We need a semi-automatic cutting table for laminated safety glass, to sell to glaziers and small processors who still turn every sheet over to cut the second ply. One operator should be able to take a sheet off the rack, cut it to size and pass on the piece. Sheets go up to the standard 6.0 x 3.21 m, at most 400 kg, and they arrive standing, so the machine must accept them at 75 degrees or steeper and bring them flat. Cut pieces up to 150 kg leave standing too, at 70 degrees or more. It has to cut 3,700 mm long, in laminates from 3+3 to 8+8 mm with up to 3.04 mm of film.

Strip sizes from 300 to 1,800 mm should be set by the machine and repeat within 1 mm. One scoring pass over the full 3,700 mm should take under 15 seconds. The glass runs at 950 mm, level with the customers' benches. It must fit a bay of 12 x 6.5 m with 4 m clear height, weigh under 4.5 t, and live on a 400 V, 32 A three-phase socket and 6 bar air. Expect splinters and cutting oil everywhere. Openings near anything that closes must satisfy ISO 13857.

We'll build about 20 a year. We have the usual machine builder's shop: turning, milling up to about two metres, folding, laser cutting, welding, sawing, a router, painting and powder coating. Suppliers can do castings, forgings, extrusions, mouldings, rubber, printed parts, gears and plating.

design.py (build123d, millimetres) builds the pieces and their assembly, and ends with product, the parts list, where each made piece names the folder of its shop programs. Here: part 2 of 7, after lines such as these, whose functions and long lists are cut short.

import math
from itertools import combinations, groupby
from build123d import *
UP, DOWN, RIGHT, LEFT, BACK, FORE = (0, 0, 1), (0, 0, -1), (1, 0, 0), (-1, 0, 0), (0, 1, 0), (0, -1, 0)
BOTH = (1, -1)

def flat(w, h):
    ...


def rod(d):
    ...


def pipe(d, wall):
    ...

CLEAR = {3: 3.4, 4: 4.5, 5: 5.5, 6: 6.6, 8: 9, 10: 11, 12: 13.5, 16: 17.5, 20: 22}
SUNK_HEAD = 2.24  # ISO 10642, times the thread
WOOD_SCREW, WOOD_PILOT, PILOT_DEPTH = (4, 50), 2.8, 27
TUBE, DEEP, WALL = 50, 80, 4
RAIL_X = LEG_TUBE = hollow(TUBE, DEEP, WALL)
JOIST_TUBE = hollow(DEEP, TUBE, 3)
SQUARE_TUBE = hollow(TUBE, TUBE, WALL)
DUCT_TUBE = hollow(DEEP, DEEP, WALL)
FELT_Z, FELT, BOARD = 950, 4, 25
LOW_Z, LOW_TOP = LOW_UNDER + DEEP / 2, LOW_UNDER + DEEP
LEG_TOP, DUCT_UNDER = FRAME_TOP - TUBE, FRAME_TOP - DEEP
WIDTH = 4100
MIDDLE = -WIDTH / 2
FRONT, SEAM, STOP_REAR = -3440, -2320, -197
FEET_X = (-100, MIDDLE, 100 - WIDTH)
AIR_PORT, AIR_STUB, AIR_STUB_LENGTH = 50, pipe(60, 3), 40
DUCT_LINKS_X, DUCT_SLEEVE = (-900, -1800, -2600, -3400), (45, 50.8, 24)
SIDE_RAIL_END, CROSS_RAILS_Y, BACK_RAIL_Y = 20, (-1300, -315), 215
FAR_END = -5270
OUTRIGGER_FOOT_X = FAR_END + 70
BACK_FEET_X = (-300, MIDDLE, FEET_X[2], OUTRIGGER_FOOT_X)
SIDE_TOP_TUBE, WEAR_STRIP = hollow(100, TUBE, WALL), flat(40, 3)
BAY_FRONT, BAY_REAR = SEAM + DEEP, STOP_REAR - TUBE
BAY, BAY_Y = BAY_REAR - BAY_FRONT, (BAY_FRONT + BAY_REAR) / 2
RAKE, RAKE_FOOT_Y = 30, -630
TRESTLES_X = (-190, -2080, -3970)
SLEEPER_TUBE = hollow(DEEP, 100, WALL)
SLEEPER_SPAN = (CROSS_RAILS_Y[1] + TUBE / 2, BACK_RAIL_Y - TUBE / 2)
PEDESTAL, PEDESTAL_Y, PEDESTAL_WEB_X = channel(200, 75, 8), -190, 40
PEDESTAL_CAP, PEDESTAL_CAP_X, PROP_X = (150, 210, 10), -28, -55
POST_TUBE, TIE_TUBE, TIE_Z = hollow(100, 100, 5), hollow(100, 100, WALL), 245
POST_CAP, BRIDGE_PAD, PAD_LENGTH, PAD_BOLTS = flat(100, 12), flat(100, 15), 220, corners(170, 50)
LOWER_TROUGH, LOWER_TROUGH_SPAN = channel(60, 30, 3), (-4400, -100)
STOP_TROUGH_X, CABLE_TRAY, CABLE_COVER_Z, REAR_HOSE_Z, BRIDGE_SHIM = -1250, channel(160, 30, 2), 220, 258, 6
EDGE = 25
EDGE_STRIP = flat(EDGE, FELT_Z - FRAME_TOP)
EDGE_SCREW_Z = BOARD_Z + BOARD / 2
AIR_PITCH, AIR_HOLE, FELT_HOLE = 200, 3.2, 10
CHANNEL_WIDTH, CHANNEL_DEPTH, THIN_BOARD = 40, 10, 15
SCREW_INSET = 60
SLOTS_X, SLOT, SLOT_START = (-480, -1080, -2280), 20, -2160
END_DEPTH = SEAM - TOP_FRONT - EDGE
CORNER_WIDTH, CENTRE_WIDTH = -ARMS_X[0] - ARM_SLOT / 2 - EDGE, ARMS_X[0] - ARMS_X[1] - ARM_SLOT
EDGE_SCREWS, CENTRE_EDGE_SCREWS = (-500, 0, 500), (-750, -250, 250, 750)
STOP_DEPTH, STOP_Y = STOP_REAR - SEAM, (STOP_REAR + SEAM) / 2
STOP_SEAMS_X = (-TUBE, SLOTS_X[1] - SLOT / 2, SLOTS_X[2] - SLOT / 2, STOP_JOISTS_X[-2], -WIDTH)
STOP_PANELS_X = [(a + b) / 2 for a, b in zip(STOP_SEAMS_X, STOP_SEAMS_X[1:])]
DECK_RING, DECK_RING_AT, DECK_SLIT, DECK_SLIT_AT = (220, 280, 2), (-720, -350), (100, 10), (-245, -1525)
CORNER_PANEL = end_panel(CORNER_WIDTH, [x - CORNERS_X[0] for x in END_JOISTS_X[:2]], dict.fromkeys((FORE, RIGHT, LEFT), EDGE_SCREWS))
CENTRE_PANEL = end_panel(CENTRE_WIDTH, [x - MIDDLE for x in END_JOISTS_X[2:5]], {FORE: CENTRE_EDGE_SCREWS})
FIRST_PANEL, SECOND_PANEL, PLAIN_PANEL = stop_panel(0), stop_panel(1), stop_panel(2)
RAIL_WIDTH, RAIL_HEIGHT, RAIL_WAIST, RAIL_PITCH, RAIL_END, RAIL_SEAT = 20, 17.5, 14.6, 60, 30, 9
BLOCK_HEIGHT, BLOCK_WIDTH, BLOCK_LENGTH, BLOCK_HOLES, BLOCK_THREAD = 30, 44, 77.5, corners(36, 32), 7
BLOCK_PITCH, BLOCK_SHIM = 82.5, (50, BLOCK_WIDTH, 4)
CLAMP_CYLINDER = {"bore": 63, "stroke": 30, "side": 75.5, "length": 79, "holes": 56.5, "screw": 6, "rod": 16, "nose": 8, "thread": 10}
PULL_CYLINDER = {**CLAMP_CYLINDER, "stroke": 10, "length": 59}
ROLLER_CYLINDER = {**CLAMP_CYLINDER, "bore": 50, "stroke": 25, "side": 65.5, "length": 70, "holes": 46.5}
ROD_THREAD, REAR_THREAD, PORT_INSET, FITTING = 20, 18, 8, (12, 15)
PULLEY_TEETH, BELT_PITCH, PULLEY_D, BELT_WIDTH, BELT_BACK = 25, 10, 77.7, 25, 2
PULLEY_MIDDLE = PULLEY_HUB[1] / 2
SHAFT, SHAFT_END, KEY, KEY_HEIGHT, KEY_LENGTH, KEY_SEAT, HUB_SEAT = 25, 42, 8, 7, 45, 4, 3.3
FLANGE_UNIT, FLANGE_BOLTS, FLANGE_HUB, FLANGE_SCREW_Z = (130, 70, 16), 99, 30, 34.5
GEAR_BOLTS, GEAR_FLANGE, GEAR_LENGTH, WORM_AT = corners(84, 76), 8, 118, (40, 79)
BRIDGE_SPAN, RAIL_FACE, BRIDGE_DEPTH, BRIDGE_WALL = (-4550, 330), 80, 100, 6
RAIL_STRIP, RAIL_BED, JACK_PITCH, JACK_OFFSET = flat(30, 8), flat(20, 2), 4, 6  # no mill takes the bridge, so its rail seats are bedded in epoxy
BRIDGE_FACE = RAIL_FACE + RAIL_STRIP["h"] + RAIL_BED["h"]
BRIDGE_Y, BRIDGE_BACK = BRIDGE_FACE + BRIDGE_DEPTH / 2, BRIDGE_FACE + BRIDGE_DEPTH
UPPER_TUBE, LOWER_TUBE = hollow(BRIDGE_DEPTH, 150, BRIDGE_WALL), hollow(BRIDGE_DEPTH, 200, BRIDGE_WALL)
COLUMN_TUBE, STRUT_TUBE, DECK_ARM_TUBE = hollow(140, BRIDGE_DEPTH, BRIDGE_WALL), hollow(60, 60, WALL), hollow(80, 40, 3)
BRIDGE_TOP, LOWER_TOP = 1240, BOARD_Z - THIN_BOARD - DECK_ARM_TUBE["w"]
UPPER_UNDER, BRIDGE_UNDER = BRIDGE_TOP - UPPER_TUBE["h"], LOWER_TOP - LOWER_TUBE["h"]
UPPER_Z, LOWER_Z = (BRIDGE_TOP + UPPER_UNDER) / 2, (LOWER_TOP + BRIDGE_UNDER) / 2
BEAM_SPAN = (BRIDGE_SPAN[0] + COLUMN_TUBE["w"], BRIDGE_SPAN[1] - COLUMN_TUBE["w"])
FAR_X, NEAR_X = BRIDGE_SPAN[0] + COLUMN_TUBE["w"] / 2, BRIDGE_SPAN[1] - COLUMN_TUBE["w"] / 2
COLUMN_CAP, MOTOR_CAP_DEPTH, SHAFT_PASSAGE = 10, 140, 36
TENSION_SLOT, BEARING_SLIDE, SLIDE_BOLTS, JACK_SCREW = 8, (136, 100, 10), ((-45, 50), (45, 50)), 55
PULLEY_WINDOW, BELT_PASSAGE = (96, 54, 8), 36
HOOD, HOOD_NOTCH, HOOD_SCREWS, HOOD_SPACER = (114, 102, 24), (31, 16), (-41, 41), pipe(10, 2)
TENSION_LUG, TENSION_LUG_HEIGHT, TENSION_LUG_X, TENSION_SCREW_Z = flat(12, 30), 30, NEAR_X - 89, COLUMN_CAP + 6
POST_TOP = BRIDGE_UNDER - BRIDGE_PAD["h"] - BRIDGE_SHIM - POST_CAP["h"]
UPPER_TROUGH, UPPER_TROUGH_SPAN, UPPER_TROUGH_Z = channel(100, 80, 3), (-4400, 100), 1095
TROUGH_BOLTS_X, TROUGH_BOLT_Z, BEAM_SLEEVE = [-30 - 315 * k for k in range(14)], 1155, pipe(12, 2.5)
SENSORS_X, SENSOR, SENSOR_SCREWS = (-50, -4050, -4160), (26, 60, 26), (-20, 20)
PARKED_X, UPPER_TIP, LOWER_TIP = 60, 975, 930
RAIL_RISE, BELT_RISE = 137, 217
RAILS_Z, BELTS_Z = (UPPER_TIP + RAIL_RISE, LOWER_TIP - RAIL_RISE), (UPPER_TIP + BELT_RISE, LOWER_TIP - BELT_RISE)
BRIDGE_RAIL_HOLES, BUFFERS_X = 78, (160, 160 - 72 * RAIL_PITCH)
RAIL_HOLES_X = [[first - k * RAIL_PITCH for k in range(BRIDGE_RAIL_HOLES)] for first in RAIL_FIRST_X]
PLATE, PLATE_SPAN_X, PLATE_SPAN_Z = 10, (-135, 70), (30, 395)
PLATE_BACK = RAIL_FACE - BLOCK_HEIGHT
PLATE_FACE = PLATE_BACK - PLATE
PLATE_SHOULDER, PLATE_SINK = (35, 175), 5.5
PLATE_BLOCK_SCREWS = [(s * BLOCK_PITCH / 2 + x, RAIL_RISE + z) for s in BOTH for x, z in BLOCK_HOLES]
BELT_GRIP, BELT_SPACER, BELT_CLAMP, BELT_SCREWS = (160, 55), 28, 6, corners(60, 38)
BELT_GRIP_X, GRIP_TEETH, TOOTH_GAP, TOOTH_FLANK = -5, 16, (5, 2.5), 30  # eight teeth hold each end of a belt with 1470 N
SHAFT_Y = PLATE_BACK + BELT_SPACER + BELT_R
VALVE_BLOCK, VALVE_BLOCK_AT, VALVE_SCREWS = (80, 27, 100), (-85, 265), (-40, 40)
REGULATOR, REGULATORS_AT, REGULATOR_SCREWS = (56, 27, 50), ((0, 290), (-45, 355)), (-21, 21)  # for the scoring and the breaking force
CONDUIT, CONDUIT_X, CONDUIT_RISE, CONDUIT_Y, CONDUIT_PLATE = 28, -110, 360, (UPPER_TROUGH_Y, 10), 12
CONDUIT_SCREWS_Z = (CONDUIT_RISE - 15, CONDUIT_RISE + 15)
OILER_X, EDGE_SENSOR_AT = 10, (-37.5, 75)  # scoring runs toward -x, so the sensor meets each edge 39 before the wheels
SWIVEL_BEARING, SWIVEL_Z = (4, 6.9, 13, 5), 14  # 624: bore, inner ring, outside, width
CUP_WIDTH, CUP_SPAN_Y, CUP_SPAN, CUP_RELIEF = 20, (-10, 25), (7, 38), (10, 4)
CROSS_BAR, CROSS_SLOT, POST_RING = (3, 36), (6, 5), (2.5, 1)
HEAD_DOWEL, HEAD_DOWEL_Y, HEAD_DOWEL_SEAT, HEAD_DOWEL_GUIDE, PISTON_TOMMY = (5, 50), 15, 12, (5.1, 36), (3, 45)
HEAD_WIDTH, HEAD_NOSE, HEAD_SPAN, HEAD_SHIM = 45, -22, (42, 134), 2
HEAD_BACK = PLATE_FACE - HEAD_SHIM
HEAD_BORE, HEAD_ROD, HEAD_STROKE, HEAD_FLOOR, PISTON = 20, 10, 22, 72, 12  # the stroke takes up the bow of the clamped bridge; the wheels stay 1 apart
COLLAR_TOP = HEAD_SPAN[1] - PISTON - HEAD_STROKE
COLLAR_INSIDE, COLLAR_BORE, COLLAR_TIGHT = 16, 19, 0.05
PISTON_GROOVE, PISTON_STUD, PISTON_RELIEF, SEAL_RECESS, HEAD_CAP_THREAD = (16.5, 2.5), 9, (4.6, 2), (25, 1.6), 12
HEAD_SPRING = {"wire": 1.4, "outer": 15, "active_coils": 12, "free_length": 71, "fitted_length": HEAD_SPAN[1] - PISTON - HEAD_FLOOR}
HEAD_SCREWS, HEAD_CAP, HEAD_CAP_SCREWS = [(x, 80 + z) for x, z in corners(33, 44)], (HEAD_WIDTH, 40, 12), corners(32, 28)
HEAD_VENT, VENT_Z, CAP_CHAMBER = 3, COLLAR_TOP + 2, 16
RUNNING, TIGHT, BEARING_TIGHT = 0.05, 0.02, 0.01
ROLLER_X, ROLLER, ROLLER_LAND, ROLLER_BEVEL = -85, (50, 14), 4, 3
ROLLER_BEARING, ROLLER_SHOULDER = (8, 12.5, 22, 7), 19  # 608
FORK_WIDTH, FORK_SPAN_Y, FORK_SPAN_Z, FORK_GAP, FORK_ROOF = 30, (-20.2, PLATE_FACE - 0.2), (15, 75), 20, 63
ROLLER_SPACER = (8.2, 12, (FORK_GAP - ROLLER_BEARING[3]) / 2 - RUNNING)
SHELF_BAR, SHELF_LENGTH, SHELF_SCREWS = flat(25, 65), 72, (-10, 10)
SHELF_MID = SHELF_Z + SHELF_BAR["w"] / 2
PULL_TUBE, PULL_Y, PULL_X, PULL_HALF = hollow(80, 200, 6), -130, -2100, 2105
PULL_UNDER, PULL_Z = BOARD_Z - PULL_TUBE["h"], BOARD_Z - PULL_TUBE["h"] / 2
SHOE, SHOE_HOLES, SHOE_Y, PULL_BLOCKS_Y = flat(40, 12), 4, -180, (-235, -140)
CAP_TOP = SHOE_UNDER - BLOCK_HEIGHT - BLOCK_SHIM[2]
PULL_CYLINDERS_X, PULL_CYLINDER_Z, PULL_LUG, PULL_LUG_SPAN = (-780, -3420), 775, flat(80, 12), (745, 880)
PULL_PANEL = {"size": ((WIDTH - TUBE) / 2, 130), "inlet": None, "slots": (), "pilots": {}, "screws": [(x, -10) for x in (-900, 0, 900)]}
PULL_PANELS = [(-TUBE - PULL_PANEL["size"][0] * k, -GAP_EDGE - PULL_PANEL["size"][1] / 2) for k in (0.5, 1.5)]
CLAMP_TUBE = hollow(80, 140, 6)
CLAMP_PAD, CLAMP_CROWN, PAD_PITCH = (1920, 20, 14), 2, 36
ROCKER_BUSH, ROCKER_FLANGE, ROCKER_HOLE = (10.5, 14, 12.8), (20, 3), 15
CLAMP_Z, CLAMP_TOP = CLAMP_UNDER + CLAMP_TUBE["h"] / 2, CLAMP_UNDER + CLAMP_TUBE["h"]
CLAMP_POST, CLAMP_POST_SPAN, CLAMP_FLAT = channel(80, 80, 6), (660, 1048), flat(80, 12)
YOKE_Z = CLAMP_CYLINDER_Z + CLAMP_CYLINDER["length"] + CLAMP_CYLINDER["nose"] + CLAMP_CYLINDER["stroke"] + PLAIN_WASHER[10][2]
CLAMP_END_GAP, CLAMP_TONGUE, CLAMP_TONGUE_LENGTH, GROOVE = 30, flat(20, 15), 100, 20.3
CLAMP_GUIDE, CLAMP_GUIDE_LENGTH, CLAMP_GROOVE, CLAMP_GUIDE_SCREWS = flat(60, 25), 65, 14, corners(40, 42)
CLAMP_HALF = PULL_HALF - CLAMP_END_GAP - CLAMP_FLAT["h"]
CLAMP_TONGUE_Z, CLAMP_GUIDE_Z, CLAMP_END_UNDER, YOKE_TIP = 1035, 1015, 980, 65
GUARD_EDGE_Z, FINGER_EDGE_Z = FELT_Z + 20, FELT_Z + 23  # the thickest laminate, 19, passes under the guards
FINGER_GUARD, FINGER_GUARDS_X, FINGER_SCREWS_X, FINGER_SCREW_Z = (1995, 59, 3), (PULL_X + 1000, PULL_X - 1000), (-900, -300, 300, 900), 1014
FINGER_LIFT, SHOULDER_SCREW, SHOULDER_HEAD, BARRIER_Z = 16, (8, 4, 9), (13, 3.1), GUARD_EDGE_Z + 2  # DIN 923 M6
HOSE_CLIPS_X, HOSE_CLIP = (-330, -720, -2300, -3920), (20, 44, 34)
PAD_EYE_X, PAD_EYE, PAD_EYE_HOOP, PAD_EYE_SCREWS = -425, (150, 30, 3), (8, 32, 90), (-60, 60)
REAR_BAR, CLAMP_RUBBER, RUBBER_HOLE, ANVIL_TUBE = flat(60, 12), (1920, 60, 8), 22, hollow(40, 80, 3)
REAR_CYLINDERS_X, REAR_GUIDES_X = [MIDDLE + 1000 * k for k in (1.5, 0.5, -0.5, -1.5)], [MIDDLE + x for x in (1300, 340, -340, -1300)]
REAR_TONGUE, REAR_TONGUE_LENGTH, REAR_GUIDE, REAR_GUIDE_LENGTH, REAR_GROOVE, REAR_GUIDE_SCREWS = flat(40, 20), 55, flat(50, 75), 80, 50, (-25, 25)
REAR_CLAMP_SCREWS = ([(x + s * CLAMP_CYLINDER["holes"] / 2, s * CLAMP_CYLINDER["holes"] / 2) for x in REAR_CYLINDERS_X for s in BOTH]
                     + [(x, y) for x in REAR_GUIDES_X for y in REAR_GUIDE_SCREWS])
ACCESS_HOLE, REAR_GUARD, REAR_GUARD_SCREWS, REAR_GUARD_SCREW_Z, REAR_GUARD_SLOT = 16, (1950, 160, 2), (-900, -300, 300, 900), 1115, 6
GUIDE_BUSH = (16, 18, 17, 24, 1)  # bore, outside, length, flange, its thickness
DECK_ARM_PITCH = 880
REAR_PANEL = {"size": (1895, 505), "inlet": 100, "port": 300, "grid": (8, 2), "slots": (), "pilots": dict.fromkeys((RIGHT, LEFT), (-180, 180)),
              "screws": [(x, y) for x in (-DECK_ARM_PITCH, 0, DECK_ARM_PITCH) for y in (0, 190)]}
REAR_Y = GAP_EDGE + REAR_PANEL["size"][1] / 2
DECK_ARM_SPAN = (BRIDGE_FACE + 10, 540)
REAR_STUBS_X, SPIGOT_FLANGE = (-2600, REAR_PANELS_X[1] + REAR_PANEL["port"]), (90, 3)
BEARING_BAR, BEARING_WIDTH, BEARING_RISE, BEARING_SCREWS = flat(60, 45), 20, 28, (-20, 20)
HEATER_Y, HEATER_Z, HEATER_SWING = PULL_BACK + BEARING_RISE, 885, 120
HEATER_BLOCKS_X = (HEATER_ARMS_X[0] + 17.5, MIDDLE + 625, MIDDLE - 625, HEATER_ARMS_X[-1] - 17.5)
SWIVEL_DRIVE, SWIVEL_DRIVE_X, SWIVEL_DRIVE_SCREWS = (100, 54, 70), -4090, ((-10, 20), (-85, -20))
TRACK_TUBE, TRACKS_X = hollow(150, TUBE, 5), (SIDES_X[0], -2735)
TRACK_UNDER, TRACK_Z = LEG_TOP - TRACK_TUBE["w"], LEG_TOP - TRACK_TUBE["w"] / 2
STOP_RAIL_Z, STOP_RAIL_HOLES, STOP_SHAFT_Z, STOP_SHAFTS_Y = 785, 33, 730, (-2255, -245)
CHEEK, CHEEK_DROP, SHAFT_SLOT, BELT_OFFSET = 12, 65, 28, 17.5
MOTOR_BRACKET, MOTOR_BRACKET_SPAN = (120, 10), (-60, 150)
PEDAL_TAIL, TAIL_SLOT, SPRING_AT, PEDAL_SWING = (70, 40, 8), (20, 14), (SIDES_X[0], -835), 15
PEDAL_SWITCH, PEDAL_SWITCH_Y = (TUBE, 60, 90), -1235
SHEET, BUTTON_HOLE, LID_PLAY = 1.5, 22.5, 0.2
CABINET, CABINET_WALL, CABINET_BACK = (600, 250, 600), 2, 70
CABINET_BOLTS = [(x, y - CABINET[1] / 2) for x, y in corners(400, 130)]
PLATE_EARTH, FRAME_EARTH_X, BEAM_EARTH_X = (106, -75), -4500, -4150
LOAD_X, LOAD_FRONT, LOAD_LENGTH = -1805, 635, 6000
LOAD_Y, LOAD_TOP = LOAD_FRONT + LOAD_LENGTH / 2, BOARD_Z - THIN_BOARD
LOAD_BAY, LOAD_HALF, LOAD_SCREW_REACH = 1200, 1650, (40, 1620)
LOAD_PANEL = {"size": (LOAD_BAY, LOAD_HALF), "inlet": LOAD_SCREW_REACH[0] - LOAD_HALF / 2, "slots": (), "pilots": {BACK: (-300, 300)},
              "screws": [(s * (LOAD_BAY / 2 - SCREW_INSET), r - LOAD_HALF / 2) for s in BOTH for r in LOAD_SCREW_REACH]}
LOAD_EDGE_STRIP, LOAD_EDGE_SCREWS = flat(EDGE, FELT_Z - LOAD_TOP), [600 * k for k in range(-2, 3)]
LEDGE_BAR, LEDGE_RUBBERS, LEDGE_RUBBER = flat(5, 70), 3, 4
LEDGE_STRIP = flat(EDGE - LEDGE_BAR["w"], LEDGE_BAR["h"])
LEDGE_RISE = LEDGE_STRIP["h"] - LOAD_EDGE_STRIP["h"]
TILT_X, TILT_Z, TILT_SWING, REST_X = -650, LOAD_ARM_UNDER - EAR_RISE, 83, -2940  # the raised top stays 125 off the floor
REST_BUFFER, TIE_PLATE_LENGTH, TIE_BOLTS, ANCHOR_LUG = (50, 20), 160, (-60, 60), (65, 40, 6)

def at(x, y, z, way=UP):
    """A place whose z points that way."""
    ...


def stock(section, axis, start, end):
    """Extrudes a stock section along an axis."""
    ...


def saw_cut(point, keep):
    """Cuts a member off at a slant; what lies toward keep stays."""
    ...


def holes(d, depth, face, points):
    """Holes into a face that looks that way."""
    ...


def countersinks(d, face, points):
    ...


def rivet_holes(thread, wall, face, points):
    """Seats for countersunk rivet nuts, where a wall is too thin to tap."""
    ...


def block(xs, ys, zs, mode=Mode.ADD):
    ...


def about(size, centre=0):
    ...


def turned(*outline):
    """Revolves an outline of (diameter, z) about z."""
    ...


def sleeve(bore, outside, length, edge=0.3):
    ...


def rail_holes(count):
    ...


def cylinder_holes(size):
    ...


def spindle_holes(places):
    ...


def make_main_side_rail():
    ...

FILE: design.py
def make_pedal_side_rail():
    with BuildPart() as rail:
        add(make_main_side_rail())
        rivet_holes(5, WALL, UP, [(0, PEDAL_SWITCH_Y + y - SEAM, DEEP / 2) for y in SENSOR_SCREWS])
        rivet_holes(8, WALL, UP, [(0, SPRING_AT[1] - SEAM, DEEP / 2)])
    return rail.part


def make_middle_cross_rail():
    with BuildPart() as rail:
        stock(RAIL_X, "X", TUBE - WIDTH, -TUBE)
        spindle_holes(FEET_X)
    return rail.part


def make_back_rail():
    with BuildPart() as rail:
        stock(RAIL_X, "X", FAR_END, TRESTLES_X[0] + SLEEPER_TUBE["h"] / 2)
        spindle_holes(BACK_FEET_X)
        rivet_holes(8, WALL, BACK, [(x + dx, TUBE / 2, 0) for x in (TILT_X, REST_X) for dx in TIE_BOLTS])
        rivet_holes(6, WALL, UP, [(FRAME_EARTH_X, 0, DEEP / 2)])
    return rail.part


def make_outrigger():
    with BuildPart() as rail:
        stock(RAIL_X, "X", FAR_END + WIDTH, 0)
        spindle_holes([OUTRIGGER_FOOT_X + WIDTH])
    return rail.part


def make_sleeper():
    with BuildPart() as sleeper:
        stock(SLEEPER_TUBE, "Y", *SLEEPER_SPAN)
    return sleeper.part


def make_cabinet_sleeper():
    with BuildPart() as sleeper:
        add(make_sleeper())
        rivet_holes(8, WALL, UP, [(0, CABINET_BACK + y, DEEP / 2) for x, y in CABINET_BOLTS[:2]])
    return sleeper.part


def make_pedestal():
    with BuildPart() as pedestal:
        stock(PEDESTAL, "Z", 0, CAP_TOP - PEDESTAL_CAP[2] - LOW_TOP)
    return pedestal.part


def make_pedestal_cap():
    with BuildPart() as cap:
        with BuildSketch():
            with Locations((PEDESTAL_CAP_X, 0)):
                RectangleRounded(*PEDESTAL_CAP[:2], 6)
        extrude(amount=PEDESTAL_CAP[2])
        with Locations(*[(dx, y + dy - PEDESTAL_Y) for y in PULL_BLOCKS_Y for dy, dx in BLOCK_HOLES]):
            Hole(CLEAR[5] / 2)
    return cap.part


def make_prop():
    with BuildPart() as prop:
        stock(SQUARE_TUBE, "Z", 0, DUCT_UNDER - CAP_TOP)
    return prop.part


def make_bridge_post():
    with BuildPart() as post:
        stock(POST_TUBE, "Z", 0, POST_TOP - LOW_TOP)
    return post.part


def make_post_cap():
    with BuildPart() as cap:
        stock(POST_CAP, "X", *about(PAD_LENGTH))
        with Locations(*PAD_BOLTS):
            Hole(CLEAR[12] / 2)
    return cap.part


def make_bridge_shim():
    """Its thickness is chosen at set-up, so that the rear deck lies level with the stop table."""
    with BuildPart() as shim:
        with BuildSketch():
            Rectangle(PAD_LENGTH, POST_CAP["w"])
            with Locations(*PAD_BOLTS):
                Circle(CLEAR[12] / 2, mode=Mode.SUBTRACT)
        extrude(amount=BRIDGE_SHIM)
    return shim.part


def make_block_shim():
    """Its thickness is chosen at set-up, and takes up what the weldments are off."""
    with BuildPart() as shim:
        with BuildSketch():
            Rectangle(*BLOCK_SHIM[:2])
            with Locations(*BLOCK_HOLES):
                Circle(CLEAR[5] / 2, mode=Mode.SUBTRACT)
        extrude(amount=BLOCK_SHIM[2])
    return shim.part


def make_trestle_tie():
    with BuildPart() as tie:
        stock(TIE_TUBE, "Y", PEDESTAL_Y + PEDESTAL["w"] / 2, BRIDGE_FACE)
    return tie.part


def make_lower_trough():
    with BuildPart() as trough:
        stock(LOWER_TROUGH, "X", *LOWER_TROUGH_SPAN)
    return trough.part


def make_stop_trough():
    with BuildPart() as trough:
        stock(LOWER_TROUGH, "X", SEAM, CROSS_RAILS_Y[1] + TUBE / 2)
    return trough.part


def make_cable_tray():
    """One carries the leads under the cut; a second, above it, keeps splinters and cutting oil off them."""
    with BuildPart() as shelf:
        stock(CABLE_TRAY, "X", *about(TRESTLES_X[0] - TRESTLES_X[1] - SLEEPER_TUBE["h"]))
    return shelf.part


def make_raking_leg():
    lean = math.radians(RAKE)
    length = (TRACK_UNDER - LOW_TOP) / math.cos(lean)
    with BuildPart() as leg:
        stock(LEG_TUBE, "Z", -DEEP, length + DEEP)
        saw_cut((0, 0, 0), (0, -math.sin(lean), math.cos(lean)))
        saw_cut((0, 0, length), (0, math.sin(lean), -math.cos(lean)))
    return leg.part


def make_side_top_rail():
    with BuildPart() as rail:
        stock(SIDE_TOP_TUBE, "Y", *about(STOP_DEPTH))
    return rail.part


def make_wear_strip():
    with BuildPart() as strip:
        stock(WEAR_STRIP, "X", *about(STOP_DEPTH))
    return strip.part


def make_far_top_rail():
    with BuildPart() as rail:
        stock(SQUARE_TUBE, "Y", 0, BAY_REAR - SEAM)
    return rail.part


def stop_screws_x():
    return [x + s * SCREW_INSET for x in STOP_SEAMS_X for s in BOTH][1:-1]


def make_stop_duct():
    with BuildPart() as duct:
        stock(DUCT_TUBE, "X", TUBE - WIDTH, -TUBE)
        holes(AIR_PORT, WALL, UP, [(x, 0, DEEP / 2) for x in STOP_PANELS_X])
        holes(AIR_PORT, WALL, FORE, [(x, -DEEP / 2, 0) for x in DUCT_LINKS_X])
        holes(AIR_PORT, WALL, DOWN, [(x, 0, -DEEP / 2) for x in REAR_STUBS_X])
        rivet_holes(6, WALL, UP, [(x, 0, DEEP / 2) for x in stop_screws_x()])
    return duct.part


def make_rear_top_rail():
    with BuildPart() as rail:
        stock(RAIL_X, "X", -WIDTH, -TUBE)
        rivet_holes(6, WALL, UP, [(x, 0, DEEP / 2) for x in stop_screws_x()])
    return rail.part


def make_stop_joist():
    with BuildPart() as joist:
        stock(JOIST_TUBE, "Y", *about(BAY))
    return joist.part


def make_track_joist():
    with BuildPart() as joist:
        stock(SQUARE_TUBE, "Y", *about(BAY))
    return joist.part


def make_track_beam():
    """The teal side member, with the stops' rail on its inner face."""
    with BuildPart() as beam:
        stock(TRACK_TUBE, "Y", *about(BAY))
        holes(5, TRACK_TUBE["wall"], LEFT, [(-TUBE / 2, y, STOP_RAIL_Z - TRACK_Z) for y in rail_holes(STOP_RAIL_HOLES)])
    return beam.part


def make_motor_bracket():
    """Welded under the duct and to the side of a joist; the shaft goes in by its slot."""
    (low, high), half, duct = MOTOR_BRACKET_SPAN, MOTOR_BRACKET[0] / 2, (BAY_FRONT - STOP_SHAFTS_Y[0], DUCT_UNDER - STOP_SHAFT_Z)
    with BuildPart() as bracket:
        with BuildSketch():
            Polygon((-half, low), (half, low), (half, high), (duct[0], high), duct, (-half, duct[1]), align=None)
            with Locations((half / 2, 0)):
                SlotCenterToCenter(half, SHAFT_SLOT, mode=Mode.SUBTRACT)
        extrude(amount=MOTOR_BRACKET[1])
        with Locations(*GEAR_BOLTS):
            Hole(8 / 2)
    return bracket.part


def make_pull_lug():
    with BuildPart() as lug:
        stock(PULL_LUG, "Z", *[z - PULL_CYLINDER_Z for z in PULL_LUG_SPAN])
        holes(CLEAR[10], PULL_LUG["h"], BACK, [(0, PULL_LUG["h"] / 2, 0)])
    return lug.part


# ---------------------------------------------------------------- decks

def air_grid(panel):
    """The columns and the rows of a panel's air holes."""
    counts = panel.get("grid") or [int(side // AIR_PITCH) for side in panel["size"]]
    return [[(k - (n - 1) / 2) * AIR_PITCH for k in range(n)] for n in counts]


def panel_blank(panel, thickness, air_hole=None):
    with BuildSketch() as outline:
        Rectangle(*panel["size"])
        for x in panel["slots"]:
            with Locations((x, SLOT_START - STOP_Y + STOP_DEPTH / 2)):
                SlotOverall(STOP_DEPTH, SLOT, rotation=90, mode=Mode.SUBTRACT)
            if x - SLOT < -panel["size"][0] / 2:
                with Locations((x, SLOT_START - STOP_Y)):
                    Rectangle(SLOT, STOP_DEPTH, align=(Align.MAX, Align.MIN), mode=Mode.SUBTRACT)
        if air_hole and panel["inlet"]:
            with GridLocations(AIR_PITCH, AIR_PITCH, *map(len, air_grid(panel))):
                Circle(air_hole / 2, mode=Mode.SUBTRACT)
    extrude(outline.sketch, amount=thickness)


def edge_points(panel, face, z, out=0):
    """Where the screws of an edge strip enter a panel."""
    x, y = [side / 2 + out for side in panel["size"]]
    return [(face[0] * x, along, z) if face[0] else (along, face[1] * y, z) for along in panel["pilots"][face]]


def channel_board(panel, thickness=BOARD):
    """The lower board: a comb of channels leads the air from the inlet to every hole."""
    columns, rows = air_grid(panel)
    inlet = panel["inlet"]
    last = rows[0] if inlet > 0 else rows[-1]
    with BuildPart() as board:
        panel_blank(panel, thickness)
        with BuildSketch(Plane.XY.offset(thickness)):
            with Locations(*[(x, (inlet + last) / 2) for x in columns]):
                SlotCenterToCenter(abs(inlet - last), CHANNEL_WIDTH, rotation=90)
            with Locations((0, inlet)):
                Rectangle(columns[-1] - columns[0], CHANNEL_WIDTH)
        extrude(amount=-CHANNEL_DEPTH, mode=Mode.SUBTRACT)
        with Locations((panel.get("port", 0), inlet)):
            Hole(AIR_PORT / 2)
        with Locations(*panel["screws"]):
            Hole(CLEAR[6] / 2)
    return board.part


def deck_board(panel):
    with BuildPart() as board:
        panel_blank(panel, BOARD, AIR_HOLE)
        with Locations(*panel["screws"]):
            Hole(CLEAR[6] / 2)
        countersinks(6 * SUNK_HEAD, UP, [(x, y, BOARD) for x, y in panel["screws"]])
        for face in panel["pilots"]:
            holes(WOOD_PILOT, PILOT_DEPTH, face, edge_points(panel, face, BOARD / 2))
    return board.part


def deck_felt(panel):
    with BuildPart() as felt:
        panel_blank(panel, FELT, FELT_HOLE)
    return felt.part


def make_corner_channel_board():
    return channel_board(CORNER_PANEL)


def make_corner_deck_board():
    return deck_board(CORNER_PANEL)


def make_corner_felt():
    return deck_felt(CORNER_PANEL)


def make_centre_channel_board():
    return channel_board(CENTRE_PANEL)


def make_centre_deck_board():
    return deck_board(CENTRE_PANEL)


def make_centre_felt():
    return deck_felt(CENTRE_PANEL)


def make_first_channel_board():
    return channel_board(FIRST_PANEL)


def make_first_deck_board():
    return deck_board(FIRST_PANEL)


def make_first_felt():
    with BuildPart() as felt:
        panel_blank(FIRST_PANEL, FELT, FELT_HOLE)
        with BuildSketch(Pos(-STOP_PANELS_X[0], -STOP_Y)):
            with Locations(DECK_RING_AT):
                Circle(DECK_RING[1] / 2)
            with Locations(DECK_SLIT_AT):
                SlotOverall(*DECK_SLIT)
        extrude(amount=FELT, mode=Mode.SUBTRACT)
    return felt.part


def make_deck_ring():
    with BuildPart() as ring:
        with BuildSketch():
            Circle(DECK_RING[1] / 2)
            Circle(DECK_RING[0] / 2, mode=Mode.SUBTRACT)
        extrude(amount=DECK_RING[2])
    return ring.part


def make_disc_felt():
    with BuildPart() as felt:
        with BuildSketch():
            Circle(DECK_RING[0] / 2)
            with Locations((STOP_PANELS_X[0] - DECK_RING_AT[0], STOP_Y - DECK_RING_AT[1])):
                with GridLocations(AIR_PITCH, AIR_PITCH, *map(len, air_grid(FIRST_PANEL))):
                    Circle(FELT_HOLE / 2, mode=Mode.SUBTRACT)
        extrude(amount=FELT)
    return felt.part


def make_second_channel_board():
    return channel_board(SECOND_PANEL)


def make_second_deck_board():
    return deck_board(SECOND_PANEL)


def make_second_felt():
    return deck_felt(SECOND_PANEL)


def make_plain_channel_board():
    return channel_board(PLAIN_PANEL)


def make_plain_deck_board():
    return deck_board(PLAIN_PANEL)


def make_plain_felt():
    return deck_felt(PLAIN_PANEL)


def make_loading_channel_board():
    return channel_board(LOAD_PANEL, THIN_BOARD)


def make_loading_deck_board():
    return deck_board(LOAD_PANEL)


def make_loading_felt():
    return deck_felt(LOAD_PANEL)


def make_pull_deck_board():
    return deck_board(PULL_PANEL)


def make_pull_felt():
    return deck_felt(PULL_PANEL)


def make_rear_channel_board():
    return channel_board(REAR_PANEL, THIN_BOARD)


def make_rear_deck_board():
    return deck_board(REAR_PANEL)


def make_rear_felt():
    return deck_felt(REAR_PANEL)


def edge_strip(section, length, screws, mitres=(), rise=0):
    """A hardwood edge whose outer face looks toward -y; length is that of the panel's side."""
    points = [(x, -section["w"] / 2, section["h"] / 2 - (FELT_Z + rise - EDGE_SCREW_Z)) for x in screws]
    with BuildPart() as strip:
        stock(section, "X", -length / 2 - EDGE * (-1 in mitres), length / 2 + EDGE * (1 in mitres))
        for s in mitres:
            saw_cut((s * (length + EDGE) / 2, 0, 0), (-s, -1, 0))
        if points:
            holes(CLEAR[4], EDGE, FORE, points)
            countersinks(2 * WOOD_SCREW[0], FORE, points)
    return strip.part


def make_right_mitred_edge():
    return edge_strip(EDGE_STRIP, CORNER_WIDTH, EDGE_SCREWS, [1])


def make_left_mitred_edge():
    return edge_strip(EDGE_STRIP, CORNER_WIDTH, EDGE_SCREWS, [-1])


def make_near_side_edge():
    return edge_strip(EDGE_STRIP, END_DEPTH, EDGE_SCREWS, [-1])


def make_far_side_edge():
    return edge_strip(EDGE_STRIP, END_DEPTH, EDGE_SCREWS, [1])


def make_centre_edge():
    return edge_strip(EDGE_STRIP, CENTRE_WIDTH, CENTRE_EDGE_SCREWS)


def make_rear_edge():
    return edge_strip(LOAD_EDGE_STRIP, REAR_PANEL["size"][1], REAR_PANEL["pilots"][RIGHT])


def make_loading_side_edge():
    return edge_strip(LOAD_EDGE_STRIP, LOAD_LENGTH / 2, LOAD_EDGE_SCREWS)


def make_loading_ledge():
    return edge_strip(LEDGE_STRIP, LOAD_LENGTH / 2, LOAD_EDGE_SCREWS, rise=LEDGE_RISE)


def make_ledge_bar():
    """Welded on the side rail; the sheet stands on it while the table is up."""
    with BuildPart() as bar:
        stock(LEDGE_BAR, "X", *about(LOAD_LENGTH))
        holes(CLEAR[4], LEDGE_BAR["w"], FORE, [(x + dx, -LEDGE_BAR["w"] / 2, EDGE_SCREW_Z - LOAD_TOP - LEDGE_BAR["h"] / 2)
                                               for x in about(LOAD_LENGTH / 2) for dx in LOAD_EDGE_SCREWS])
    return bar.part


def make_ledge_rubber():
    with BuildPart() as rubber:
        with BuildSketch():
            Rectangle(LOAD_LENGTH / LEDGE_RUBBERS, LEDGE_RISE)
        extrude(amount=LEDGE_RUBBER)
    return rubber.part


def make_loading_end_edge():
    return edge_strip(LOAD_EDGE_STRIP, 2 * (LOAD_HALF + EDGE), ())


# ---------------------------------------------------------------- bridge

def rail_taps(k, span, centre_x, centre_z):
    """The tapped holes of the upper (0) or lower (1) rail that fall on a member."""
    points = [(x - centre_x, -BRIDGE_DEPTH / 2, RAILS_Z[k] - centre_z) for x in RAIL_HOLES_X[k] if span[0] < x < span[1]]
    holes(5, BRIDGE_WALL, FORE, points)


def make_upper_beam():
    top = UPPER_TUBE["h"] / 2
    with BuildPart() as beam:
        stock(UPPER_TUBE, "X", *BEAM_SPAN)
        rail_taps(0, BEAM_SPAN, 0, UPPER_Z)
        holes(BEAM_SLEEVE["d"], BRIDGE_DEPTH, FORE, [(x, -BRIDGE_DEPTH / 2, TROUGH_BOLT_Z - UPPER_Z) for x in TROUGH_BOLTS_X])
        holes(CLEAR[8], BRIDGE_WALL, DOWN, [(x, y, -top) for x, y in REAR_CLAMP_SCREWS])
        holes(ACCESS_HOLE, BRIDGE_WALL, UP, [(x, y, top) for x, y in REAR_CLAMP_SCREWS])
        holes(5, BRIDGE_WALL, UP, [(x, y, top) for x in SENSORS_X for y in SENSOR_SCREWS])
    return beam.part


def jack_points():
    return [(x + RAIL_PITCH / 2, JACK_OFFSET * (-1) ** k) for k, x in enumerate(rail_holes(BRIDGE_RAIL_HOLES)[::JACK_PITCH])]


def rail_seat(section):
    with BuildPart() as seat:
        stock(section, "X", *about(BRIDGE_RAIL_HOLES * RAIL_PITCH))
        with Locations(*[(x, 0) for x in rail_holes(BRIDGE_RAIL_HOLES)]):
            Hole(CLEAR[5] / 2)
        with Locations(*jack_points()):
            Hole(6 / 2)
    return seat.part


def make_rail_strip():
    """Bright flat steel. Its jack screws set both strips straight and in one plane, within 0.1, while the epoxy behind them cures."""
    return rail_seat(RAIL_STRIP)


def make_rail_bed():
    return rail_seat(RAIL_BED)


def make_beam_sleeve():
    with BuildPart() as spacer:
        stock(BEAM_SLEEVE, "Y", *about(BRIDGE_DEPTH))
    return spacer.part


def make_anvil():
    """Carries the deck under the rear clamp."""
    with BuildPart() as anvil:
        stock(ANVIL_TUBE, "X", *about(DECK_ARM_PITCH - DECK_ARM_TUBE["h"]))
    return anvil.part


def make_lower_beam():
    with BuildPart() as beam:
        stock(LOWER_TUBE, "X", *BEAM_SPAN)
        rail_taps(1, BEAM_SPAN, 0, LOWER_Z)
    return beam.part


def column(inward):
    """The pulleys go in by the windows; the belts return through the side that meets the beams."""
    stock(COLUMN_TUBE, "Z", 0, BRIDGE_TOP - BRIDGE_UNDER)
    with BuildSketch(Plane.XZ.offset(BRIDGE_DEPTH / 2)) as windows:
        with Locations(*[(0, z + PULLEY_MIDDLE - BRIDGE_UNDER) for z in BELTS_Z]):
            RectangleRounded(*PULLEY_WINDOW)
    extrude(windows.sketch, amount=-BRIDGE_WALL, mode=Mode.SUBTRACT)
    return_y = round(SHAFT_Y + PULLEY_D / 2 - BRIDGE_Y)
    holes(BELT_PASSAGE, BRIDGE_WALL, inward, [(inward[0] * COLUMN_TUBE["w"] / 2, return_y, z - BRIDGE_UNDER) for z in BELTS_Z])
    holes(5, BRIDGE_WALL, FORE, [(0, -BRIDGE_DEPTH / 2, z + dz - BRIDGE_UNDER) for z in BELTS_Z for dz in HOOD_SCREWS])


def make_near_column():
    with BuildPart() as near:
        column(LEFT)
        rail_taps(1, about(COLUMN_TUBE["w"], NEAR_X), NEAR_X, BRIDGE_UNDER)
    return near.part


def make_far_column():
    with BuildPart() as far:
        column(RIGHT)
        rail_taps(0, about(COLUMN_TUBE["w"], FAR_X), FAR_X, BRIDGE_UNDER)
    return far.part


def make_pulley_hood():
    """Keeps fingers out of the nip where a carriage belt runs onto its pulley."""
    (width, length, height), (notch, deep) = HOOD, HOOD_NOTCH
    with BuildPart() as hood:
        tray(*HOOD)
        holes(CLEAR[5], SHEET, DOWN, [(0, y, 0) for y in HOOD_SCREWS])
        block((0, width), about(notch), (height - deep, height), Mode.SUBTRACT)
    return hood.part


def make_hood_spacer():
    with BuildPart() as spacer:
        stock(HOOD_SPACER, "Z", SHEET, HOOD[2])
    return spacer.part


def make_column_cap():
    """Takes a flange bearing, or the slide of one."""
    with BuildPart() as cap:
        with BuildSketch():
            with Locations((0, BRIDGE_Y - SHAFT_Y)):
                RectangleRounded(COLUMN_TUBE["w"], BRIDGE_DEPTH, COLUMN_TUBE["r"])
            Circle(SHAFT_PASSAGE / 2, mode=Mode.SUBTRACT)
        extrude(amount=COLUMN_CAP)
        with GridLocations(FLANGE_BOLTS, 0, 2, 1):
            Hole(10 / 2)
        with Locations(*SLIDE_BOLTS):
            Hole(8 / 2)
    return cap.part


def make_bearing_slide():
    """Carries a bearing of the idler shaft; a jack screw pushes it along its slots to tension the belts."""
    with BuildPart() as slide:
        with BuildSketch():
            with Locations((0, (BEARING_SLIDE[1] - FLANGE_UNIT[1]) / 2)):
                RectangleRounded(*BEARING_SLIDE[:2], COLUMN_TUBE["r"])
            Circle(SHAFT_PASSAGE / 2, mode=Mode.SUBTRACT)
            with Locations(*SLIDE_BOLTS):
                SlotCenterToCenter(TENSION_SLOT, CLEAR[8], mode=Mode.SUBTRACT)
        extrude(amount=BEARING_SLIDE[2])
        with GridLocations(FLANGE_BOLTS, 0, 2, 1):
            Hole(10 / 2)
    return slide.part


def make_motor_cap():
    with BuildPart() as cap:
        with BuildSketch():
            with Locations((0, BRIDGE_BACK - SHAFT_Y - MOTOR_CAP_DEPTH / 2)):
                RectangleRounded(COLUMN_TUBE["w"], MOTOR_CAP_DEPTH, COLUMN_TUBE["r"])
            Circle(SHAFT_PASSAGE / 2, mode=Mode.SUBTRACT)
        extrude(amount=COLUMN_CAP)
        with Locations(*GEAR_BOLTS):
            Hole(8 / 2)
    return cap.part

def make_bridge_strut():
    with BuildPart() as strut:
        stock(STRUT_TUBE, "Z", 0, UPPER_UNDER - LOWER_TOP)
    return strut.part


def make_bridge_pad():
    with BuildPart() as pad:
        stock(BRIDGE_PAD, "X", *about(PAD_LENGTH))
        with Locations(*PAD_BOLTS):
            Hole(12 / 2)
    return pad.part


def make_tension_lug():
    with BuildPart() as lug:
        stock(TENSION_LUG, "Z", 0, TENSION_LUG_HEIGHT)
        holes(8, TENSION_LUG["w"], RIGHT, [(TENSION_LUG["w"] / 2, 0, TENSION_SCREW_Z)])
    return lug.part


def make_deck_arm():
    with BuildPart() as arm:
        stock(DECK_ARM_TUBE, "Y", *[y - REAR_Y for y in DECK_ARM_SPAN])
        rivet_holes(6, DECK_ARM_TUBE["wall"], UP, [(0, y, DECK_ARM_TUBE["w"] / 2) for x, y in REAR_PANEL["screws"][:2]])
    return arm.part


def make_upper_trough():
    half, wall = UPPER_TROUGH["w"] / 2, UPPER_TROUGH["wall"]
    with BuildPart() as trough:
        stock(UPPER_TROUGH, "X", *UPPER_TROUGH_SPAN)
        holes(CLEAR[6], wall, FORE, [(x, -half, TROUGH_BOLT_Z - UPPER_TROUGH_Z) for x in TROUGH_BOLTS_X])
        holes(CLEAR[6], wall, BACK, [(x + dx, half, REAR_GUARD_SCREW_Z - UPPER_TROUGH_Z) for x in about(REAR_GUARD[0], MIDDLE) for dx in REAR_GUARD_SCREWS])
    return trough.part


def make_rear_guard():
    """Set in its slots to a gauge of 20 on the felt; that gap lies 120 from the rear clamp, as ISO 13857 asks."""
    with BuildPart() as guard:
        with BuildSketch():
            RectangleRounded(*REAR_GUARD[:2], 4, align=(Align.CENTER, Align.MIN))
            with Locations(*[(x, REAR_GUARD_SCREW_Z - GUARD_EDGE_Z) for x in REAR_GUARD_SCREWS]):
                SlotCenterToCenter(REAR_GUARD_SLOT, CLEAR[6], rotation=90, mode=Mode.SUBTRACT)
        extrude(amount=REAR_GUARD[2])
    return guard.part


def upright_shaft(below, above, *more_keys):
    """A shaft through a column, with a keyway for each pulley."""
    stock(rod(SHAFT), "Z", -COLUMN_CAP - below, BRIDGE_TOP - BRIDGE_UNDER + COLUMN_CAP + above)
    with BuildSketch(Plane.XZ.offset(SHAFT / 2)) as keyways:
        with Locations(*[(0, z + PULLEY_MIDDLE - BRIDGE_UNDER) for z in BELTS_Z], *[(0, z) for z in more_keys]):
            SlotOverall(KEY_LENGTH, KEY - TIGHT, rotation=90)
    extrude(keyways.sketch, amount=-KEY_SEAT, mode=Mode.SUBTRACT)


def make_link_shaft():
    with BuildPart() as shaft:
        upright_shaft(GEAR_LENGTH, SHAFT_END, -COLUMN_CAP - WORM_AT[1])
    return shaft.part


def make_idler_shaft():
    with BuildPart() as shaft:
        upright_shaft(BEARING_SLIDE[2] + SHAFT_END, BEARING_SLIDE[2] + SHAFT_END)
    return shaft.part


# ---------------------------------------------------------------- carriages

def make_carriage_plate():
    """Lies on its back: x and y here are the carriage's x and z."""
    (left, right), (low, high), (neck, shoulder) = PLATE_SPAN_X, PLATE_SPAN_Z, PLATE_SHOULDER
    with BuildPart() as plate:
        with BuildSketch() as outline:
            Polygon((left, low), (right, low), (right, shoulder), (neck, shoulder), (neck, high), (left, high), align=None)
            fillet(outline.vertices(), 6)
        extrude(amount=PLATE)
        with Locations(*[(x, z, PLATE) for x, z in PLATE_BLOCK_SCREWS]):
            CounterBoreHole(CLEAR[5] / 2, 5, PLATE_SINK)
        with Locations(*[(BELT_GRIP_X + x, BELT_RISE + z) for x, z in BELT_SCREWS], *[(CONDUIT_X, z) for z in CONDUIT_SCREWS_Z]):
            Hole(CLEAR[5] / 2)
        with Locations(*HEAD_SCREWS, *[(VALVE_BLOCK_AT[0], VALVE_BLOCK_AT[1] + z) for z in VALVE_SCREWS],
                       *[(x + dx, z) for x, z in REGULATORS_AT for dx in REGULATOR_SCREWS],
                       *[(EDGE_SENSOR_AT[0], EDGE_SENSOR_AT[1] + z) for z in SENSOR_SCREWS]):
            Hole(5 / 2)
        with Locations(*[(ROLLER_X + x, SHELF_MID) for x in SHELF_SCREWS]):
            Hole(6 / 2)
        holes(5, 12, BACK, [(OILER_X, high, PLATE / 2)])
    return plate.part


def belt_grip(thickness, hole):
    with BuildSketch() as outline:
        RectangleRounded(*BELT_GRIP, 3)
    extrude(outline.sketch, amount=thickness)
    holes(hole, thickness, UP, [(x, y, thickness) for x, y in BELT_SCREWS])
    with BuildSketch(at(0, 0, thickness, DOWN)) as gaps:  # for the teeth of an AT10 belt
        with GridLocations(BELT_PITCH, 0, GRIP_TEETH, 1):
            SlotCenterToCenter(BELT_WIDTH, TOOTH_GAP[0] + 2 * TOOTH_GAP[1] * math.tan(math.radians(TOOTH_FLANK)), rotation=90)
    extrude(gaps.sketch, amount=TOOTH_GAP[1], taper=TOOTH_FLANK, mode=Mode.SUBTRACT)


def make_belt_spacer():
    with BuildPart() as spacer:
        stock(flat(BELT_GRIP[1], BELT_SPACER), "X", *about(BELT_GRIP[0]))
        with Locations(*BELT_SCREWS):
            Hole(CLEAR[5] / 2)
    return spacer.part


def make_belt_clamp():
    with BuildPart() as clamp:
        belt_grip(BELT_CLAMP, 5)
    return clamp.part


def make_head_body():
    low, high = HEAD_SPAN
    with BuildPart() as body:
        block(about(HEAD_WIDTH), (HEAD_NOSE, HEAD_BACK), HEAD_SPAN)
        for d, floor in ((HEAD_ROD, low), (COLLAR_BORE, HEAD_FLOOR), (HEAD_BORE, COLLAR_TOP - 2), (SEAL_RECESS[0], high - SEAL_RECESS[1])):
            holes(d, high - floor, UP, [(0, 0, high)])
        countersinks(HEAD_BORE + 1, UP, [(0, 0, high - SEAL_RECESS[1])])
        holes(4, HEAD_CAP_THREAD, UP, [(x, y, high) for x, y in HEAD_CAP_SCREWS])
        holes(CLEAR[5], HEAD_BACK - HEAD_NOSE, FORE, [(x, HEAD_NOSE, z) for x, z in HEAD_SCREWS])
        holes(HEAD_VENT, -HEAD_NOSE, FORE, [(0, HEAD_NOSE, VENT_Z)])
        holes(*HEAD_DOWEL_GUIDE, DOWN, [(0, HEAD_DOWEL_Y, low)])
    return body.part


def make_head_shim():
    """Its thickness is chosen at set-up, so that the two scores face each other."""
    with BuildPart() as shim:
        block(about(HEAD_WIDTH), HEAD_SPAN, (0, HEAD_SHIM))
        with Locations(*HEAD_SCREWS):
            Hole(CLEAR[5] / 2)
    return shim.part


def make_head_cap():
    with BuildPart() as cap:
        stock(flat(*HEAD_CAP[1:]), "X", *about(HEAD_CAP[0]))
        Hole(5 / 2)
        countersinks(CAP_CHAMBER, DOWN, [(0, 0, -HEAD_CAP[2] / 2)])
        with Locations(*HEAD_CAP_SCREWS):
            Hole(CLEAR[4] / 2)
    return cap.part


def make_head_piston():
    top, foot, (root, width), (neck, relief) = HEAD_SPAN[1], CUP_SPAN[1], PISTON_GROOVE, PISTON_RELIEF
    crown, stem, middle = HEAD_BORE - 2 * RUNNING, HEAD_ROD - RUNNING, HEAD_SPAN[1] - PISTON / 2
    with BuildPart() as piston:
        turned((0, foot - PISTON_STUD), (neck, foot - PISTON_STUD), (6, foot - PISTON_STUD + 0.7), (6, foot - relief), (neck, foot - relief), (neck, foot),
               (stem - 1, foot), (stem, foot + 0.5), (stem, top - PISTON), (crown - 1, top - PISTON), (crown, top - PISTON + 0.5),
               (crown, middle - width / 2), (root, middle - width / 2), (root, middle + width / 2), (crown, middle + width / 2),
               (crown, top - 0.5), (crown - 1, top), (0, top))
        holes(PISTON_TOMMY[0], HEAD_ROD, RIGHT, [(HEAD_ROD / 2, 0, PISTON_TOMMY[1])])
    return piston.part


def make_stop_collar():
    with BuildPart() as collar:
        sleeve(COLLAR_INSIDE, COLLAR_BORE + COLLAR_TIGHT, COLLAR_TOP - HEAD_FLOOR)
    return collar.part


def coil(spring):
    stock(pipe(spring["outer"], spring["wire"]), "Z", 0, spring["fitted_length"])


def make_head_spring():
    with BuildPart() as spring:
        coil(HEAD_SPRING)
    return spring.part


def make_swivel_cup():
    """Its dowel slides in the head, and its slot keeps the wheel holder within a few degrees of the cut."""
    (low, high), seat, (relief, depth) = CUP_SPAN, SWIVEL_BEARING[2] - BEARING_TIGHT, CUP_RELIEF
    shoulder = SWIVEL_Z + 2 * SWIVEL_BEARING[3]
    with BuildPart() as cup:
        block(about(CUP_WIDTH), CUP_SPAN_Y, CUP_SPAN)
        for d, end in ((seat, shoulder), (relief, shoulder + depth), (6, high)):
            holes(d, end - low, DOWN, [(0, 0, low)])
        countersinks(SWIVEL_BEARING[2] + 1, DOWN, [(0, 0, low)])
        block(about(CROSS_SLOT[0]), CUP_SPAN_Y, (low, low + CROSS_SLOT[1]), Mode.SUBTRACT)
        holes(HEAD_DOWEL[0] - TIGHT, high - low, UP, [(0, HEAD_DOWEL_Y, high)])
    return cup.part


def make_roller_shelf():
    with BuildPart() as shelf:
        stock(SHELF_BAR, "Y", PLATE_FACE - SHELF_LENGTH, PLATE_FACE)
        with Locations(*cylinder_holes(ROLLER_CYLINDER)):
            Hole(6 / 2)
        holes(CLEAR[6], SHELF_LENGTH, BACK, [(x, PLATE_FACE, 0) for x in SHELF_SCREWS])
    return shelf.part


def make_roller_fork():
    """Its back slides on the carriage plate, which keeps the roller on the score."""
    with BuildPart() as fork:
        block(about(FORK_WIDTH), FORK_SPAN_Y, FORK_SPAN_Z)
        block(about(FORK_WIDTH), about(FORK_GAP), (FORK_SPAN_Z[0], FORK_ROOF), Mode.SUBTRACT)
        holes(CLEAR[10], FORK_SPAN_Z[1] - FORK_ROOF, UP, [(0, 0, FORK_SPAN_Z[1])])
        holes(ROLLER_BEARING[0] - TIGHT, FORK_SPAN_Y[1] - FORK_SPAN_Y[0], FORE, [(0, FORK_SPAN_Y[0], ROLLER[0] / 2)])
        countersinks(ROLLER_BEARING[0] + 1, FORE, [(0, FORK_SPAN_Y[0], ROLLER[0] / 2)])
    return fork.part


def make_breaking_roller():
    (d, width), seat, shoulder = ROLLER, ROLLER_BEARING[2] + RUNNING, -ROLLER_BEARING[3] / 2
    rim = d - 2 * ROLLER_BEVEL
    with BuildPart() as roller:
        turned((ROLLER_SHOULDER, -width / 2), (rim, -width / 2), (d, -ROLLER_LAND / 2), (d, ROLLER_LAND / 2), (rim, width / 2),
               (seat + 1, width / 2), (seat, width / 2 - 0.5), (seat, shoulder), (ROLLER_SHOULDER, shoulder))
    return roller.part


def make_roller_spacer():
    with BuildPart() as spacer:
        sleeve(*ROLLER_SPACER)
    return spacer.part


def conduit_holder(reach, flag):
    """Stands on its edge on the carriage plate; flag is how far a tab hangs down to the switches."""
    with BuildSketch() as outline:
        with Locations((0, -CONDUIT)):
            Rectangle(reach, 2 * CONDUIT, align=Align.MIN)
        with Locations((reach, 0)):
            Circle(CONDUIT)
            Circle(CONDUIT / 2 + 0.5, mode=Mode.SUBTRACT)
        if flag:
            with Locations((BRIDGE_Y - PLATE_BACK, 0)):
                Rectangle(24, flag, align=(Align.CENTER, Align.MAX))
    extrude(outline.sketch, amount=CONDUIT_PLATE)
    holes(5, 14, LEFT, [(0, z - CONDUIT_RISE, CONDUIT_PLATE / 2) for z in CONDUIT_SCREWS_Z])


def make_conduit_arm():
    """Its steel tab works the inductive home and limit switches."""
    with BuildPart() as arm:
        conduit_holder(CONDUIT_Y[0] - PLATE_BACK, UPPER_TIP + CONDUIT_RISE - BRIDGE_TOP - SENSOR[2] - 3)
    return arm.part


def make_conduit_eye():
    with BuildPart() as eye:
        conduit_holder(PLATE_FACE - CONDUIT_Y[1], 0)
    return eye.part


# ---------------------------------------------------------------- clamps, pull beam and heater

def make_pull_beam():
    half, top = PULL_TUBE["w"] / 2, PULL_TUBE["h"] / 2
    wall, heater = PULL_TUBE["wall"], HEATER_Z - PULL_Z
    with BuildPart() as beam:
        stock(PULL_TUBE, "X", *about(2 * PULL_HALF, PULL_X))
        holes(6, wall, UP, [(x + dx, 0, top) for x, y in PULL_PANELS for dx, dy in PULL_PANEL["screws"]])
        holes(6, wall, FORE, [(x + dx, -half, PULL_CYLINDER_Z - PULL_Z + dz) for x in PULL_CYLINDERS_X for dx, dz in cylinder_holes(PULL_CYLINDER)])
        holes(6, wall, BACK, [(x, half, heater + dz) for x in HEATER_BLOCKS_X for dz in BEARING_SCREWS])
        holes(6, wall, BACK, [(SWIVEL_DRIVE_X + dx, half, heater + dz) for dx, dz in SWIVEL_DRIVE_SCREWS])
        holes(6, wall, FORE, [(BEAM_EARTH_X, -half, 0)])
    return beam.part


def make_pull_shoe():
    with BuildPart() as shoe:
        stock(SHOE, "X", *about(SHOE_HOLES * RAIL_PITCH))
        with GridLocations(RAIL_PITCH, 0, SHOE_HOLES, 1):
            Hole(5 / 2)
    return shoe.part


def make_clamp_post():
    low, high = [z - CLAMP_GUIDE_Z for z in CLAMP_POST_SPAN]
    with BuildPart() as post:
        stock(CLAMP_POST, "Z", low, high)
        holes(CLEAR[5], CLAMP_POST["wall"], FORE, [(x, 0, z) for z, x in CLAMP_GUIDE_SCREWS])
        holes(5, CLAMP_POST["w"], RIGHT, [(CLAMP_POST["w"] / 2, CLAMP_POST["h"] / 2, BARRIER_Z + z - CLAMP_GUIDE_Z) for z in SENSOR_SCREWS])
    return post.part


def make_clamp_guide():
    """Holds the clamp beam across the cut; in its greased groove the beam may tilt, and float 4 along its length."""
    with BuildPart() as guide:
        stock(CLAMP_GUIDE, "X", *about(CLAMP_GUIDE_LENGTH))
        block(about(CLAMP_GUIDE_LENGTH), about(GROOVE), about(2 * CLAMP_GROOVE, CLAMP_GUIDE["h"] / 2), Mode.SUBTRACT)
        with Locations(*CLAMP_GUIDE_SCREWS):
            Hole(5 / 2)
    return guide.part


def make_clamp_tongue():
    with BuildPart() as tongue:
        stock(CLAMP_TONGUE, "X", *about(CLAMP_TONGUE_LENGTH))
    return tongue.part


def make_rocker_bush():
    """Longer than the bar is thick: the screw is tight on the piston rod, and the bar can still rock."""
    (bore, d, length), (flange, rim) = ROCKER_BUSH, ROCKER_FLANGE
    with BuildPart() as bush:
        turned((bore, -length), (d - 0.6, -length), (d, 0.3 - length), (d, 0), (flange - 1, 0), (flange, 0.5), (flange, rim - 0.5), (flange - 1, rim), (bore, rim))
    return bush.part


def make_cylinder_seat():
    with BuildPart() as seat:
        stock(CLAMP_FLAT, "X", *about(CLAMP_POST["w"]))
        with Locations(*cylinder_holes(CLAMP_CYLINDER)):
            Hole(6 / 2)
    return seat.part


def make_clamp_beam():
    with BuildPart() as beam:
        stock(CLAMP_TUBE, "X", -CLAMP_HALF, CLAMP_HALF)
        holes(6, CLAMP_TUBE["wall"], FORE, [(x + dx - PULL_X, -CLAMP_TUBE["w"] / 2, FINGER_SCREW_Z - CLAMP_Z) for x in FINGER_GUARDS_X for dx in FINGER_SCREWS_X])
        holes(5, CLAMP_TUBE["wall"], UP, [(x - PULL_X, 0, CLAMP_TUBE["h"] / 2) for x in (*HOSE_CLIPS_X, *[PAD_EYE_X + dx for dx in PAD_EYE_SCREWS])])
    return beam.part


def make_clamp_end_plate():
    with BuildPart() as plate:
        stock(CLAMP_FLAT, "Z", 0, YOKE_Z - CLAMP_END_UNDER)
    return plate.part


def make_clamp_yoke():
    with BuildPart() as yoke:
        stock(CLAMP_FLAT, "X", CLAMP_HALF - PULL_HALF, YOKE_TIP)
        with Locations((CLAMP_POST["h"] / 2, 0)):
            Hole(ROCKER_HOLE / 2)
    return yoke.part


def make_finger_guard():
    """Hangs 7 below the pads, lies down on the glass before they do, and rides up its slots."""
    with BuildPart() as guard:
        with BuildSketch():
            RectangleRounded(*FINGER_GUARD[:2], 4, align=(Align.CENTER, Align.MIN))
            with Locations(*[(x, FINGER_SCREW_Z - FINGER_EDGE_Z - FINGER_LIFT / 2) for x in FINGER_SCREWS_X]):
                SlotOverall(FINGER_LIFT + SHOULDER_SCREW[0], CLEAR[8], rotation=90, mode=Mode.SUBTRACT)
        extrude(amount=FINGER_GUARD[2])
    return guard.part


def make_clamp_pad():
    """Cellular rubber, cut in side view. It gives about 1.6 and is crowned against the beam's bow, so it presses all along the pane."""
    length, width, middle = CLAMP_PAD
    with BuildPart() as pad:
        with BuildSketch():
            with BuildLine():
                Polyline((0, -middle), (0, 0), (length, 0), (length, CLAMP_CROWN - middle))
                TangentArc((0, -middle), (length, CLAMP_CROWN - middle), tangent=RIGHT)
            make_face()
        extrude(amount=width, dir=UP)
    return pad.part


def make_clamp_rubber():
    with BuildPart() as rubber:
        with BuildSketch():
            Rectangle(*CLAMP_RUBBER[:2], align=(Align.MIN, Align.CENTER))
            with Locations(*[(x - MIDDLE, 0) for x in REAR_CYLINDERS_X[:2]]):
                Circle(RUBBER_HOLE / 2, mode=Mode.SUBTRACT)
        extrude(amount=CLAMP_RUBBER[2])
    return rubber.part


def make_rear_clamp_bar():
    """Beyond a pane's edge it bends down to the felt, at 180 MPa under the thickest."""
    with BuildPart() as bar:
        stock(REAR_BAR, "X", -CLAMP_RUBBER[0], CLAMP_RUBBER[0])
        with Locations(*[(x - MIDDLE, 0) for x in REAR_CYLINDERS_X]):
            Hole(ROCKER_HOLE / 2)
    return bar.part


def make_rear_tongue():
    with BuildPart() as tongue:
        stock(REAR_TONGUE, "Z", 0, REAR_TONGUE_LENGTH)
    return tongue.part


def make_rear_guide():
    """Takes the pull of the separation off the rear clamp's piston rods, and leaves the bar free to bend."""
    with BuildPart() as guide:
        stock(REAR_GUIDE, "Z", 0, REAR_GUIDE_LENGTH)
        block(about(REAR_GUIDE["w"]), about(GROOVE), (0, REAR_GROOVE), Mode.SUBTRACT)
        holes(8, REAR_THREAD, UP, [(0, y, REAR_GUIDE_LENGTH) for y in REAR_GUIDE_SCREWS])
    return guide.part


def make_bearing_block():
    with BuildPart() as bearing:
        stock(BEARING_BAR, "X", *about(BEARING_WIDTH))
        mouth = (BEARING_WIDTH / 2, 0, BEARING_RISE - BEARING_BAR["h"] / 2)
        holes(GUIDE_BUSH[1], BEARING_WIDTH, RIGHT, [mouth])
        countersinks(GUIDE_BUSH[1] + 1, RIGHT, [mouth])
        with Locations(*[(0, y) for y in BEARING_SCREWS]):
            Hole(CLEAR[6] / 2)
    return bearing.part
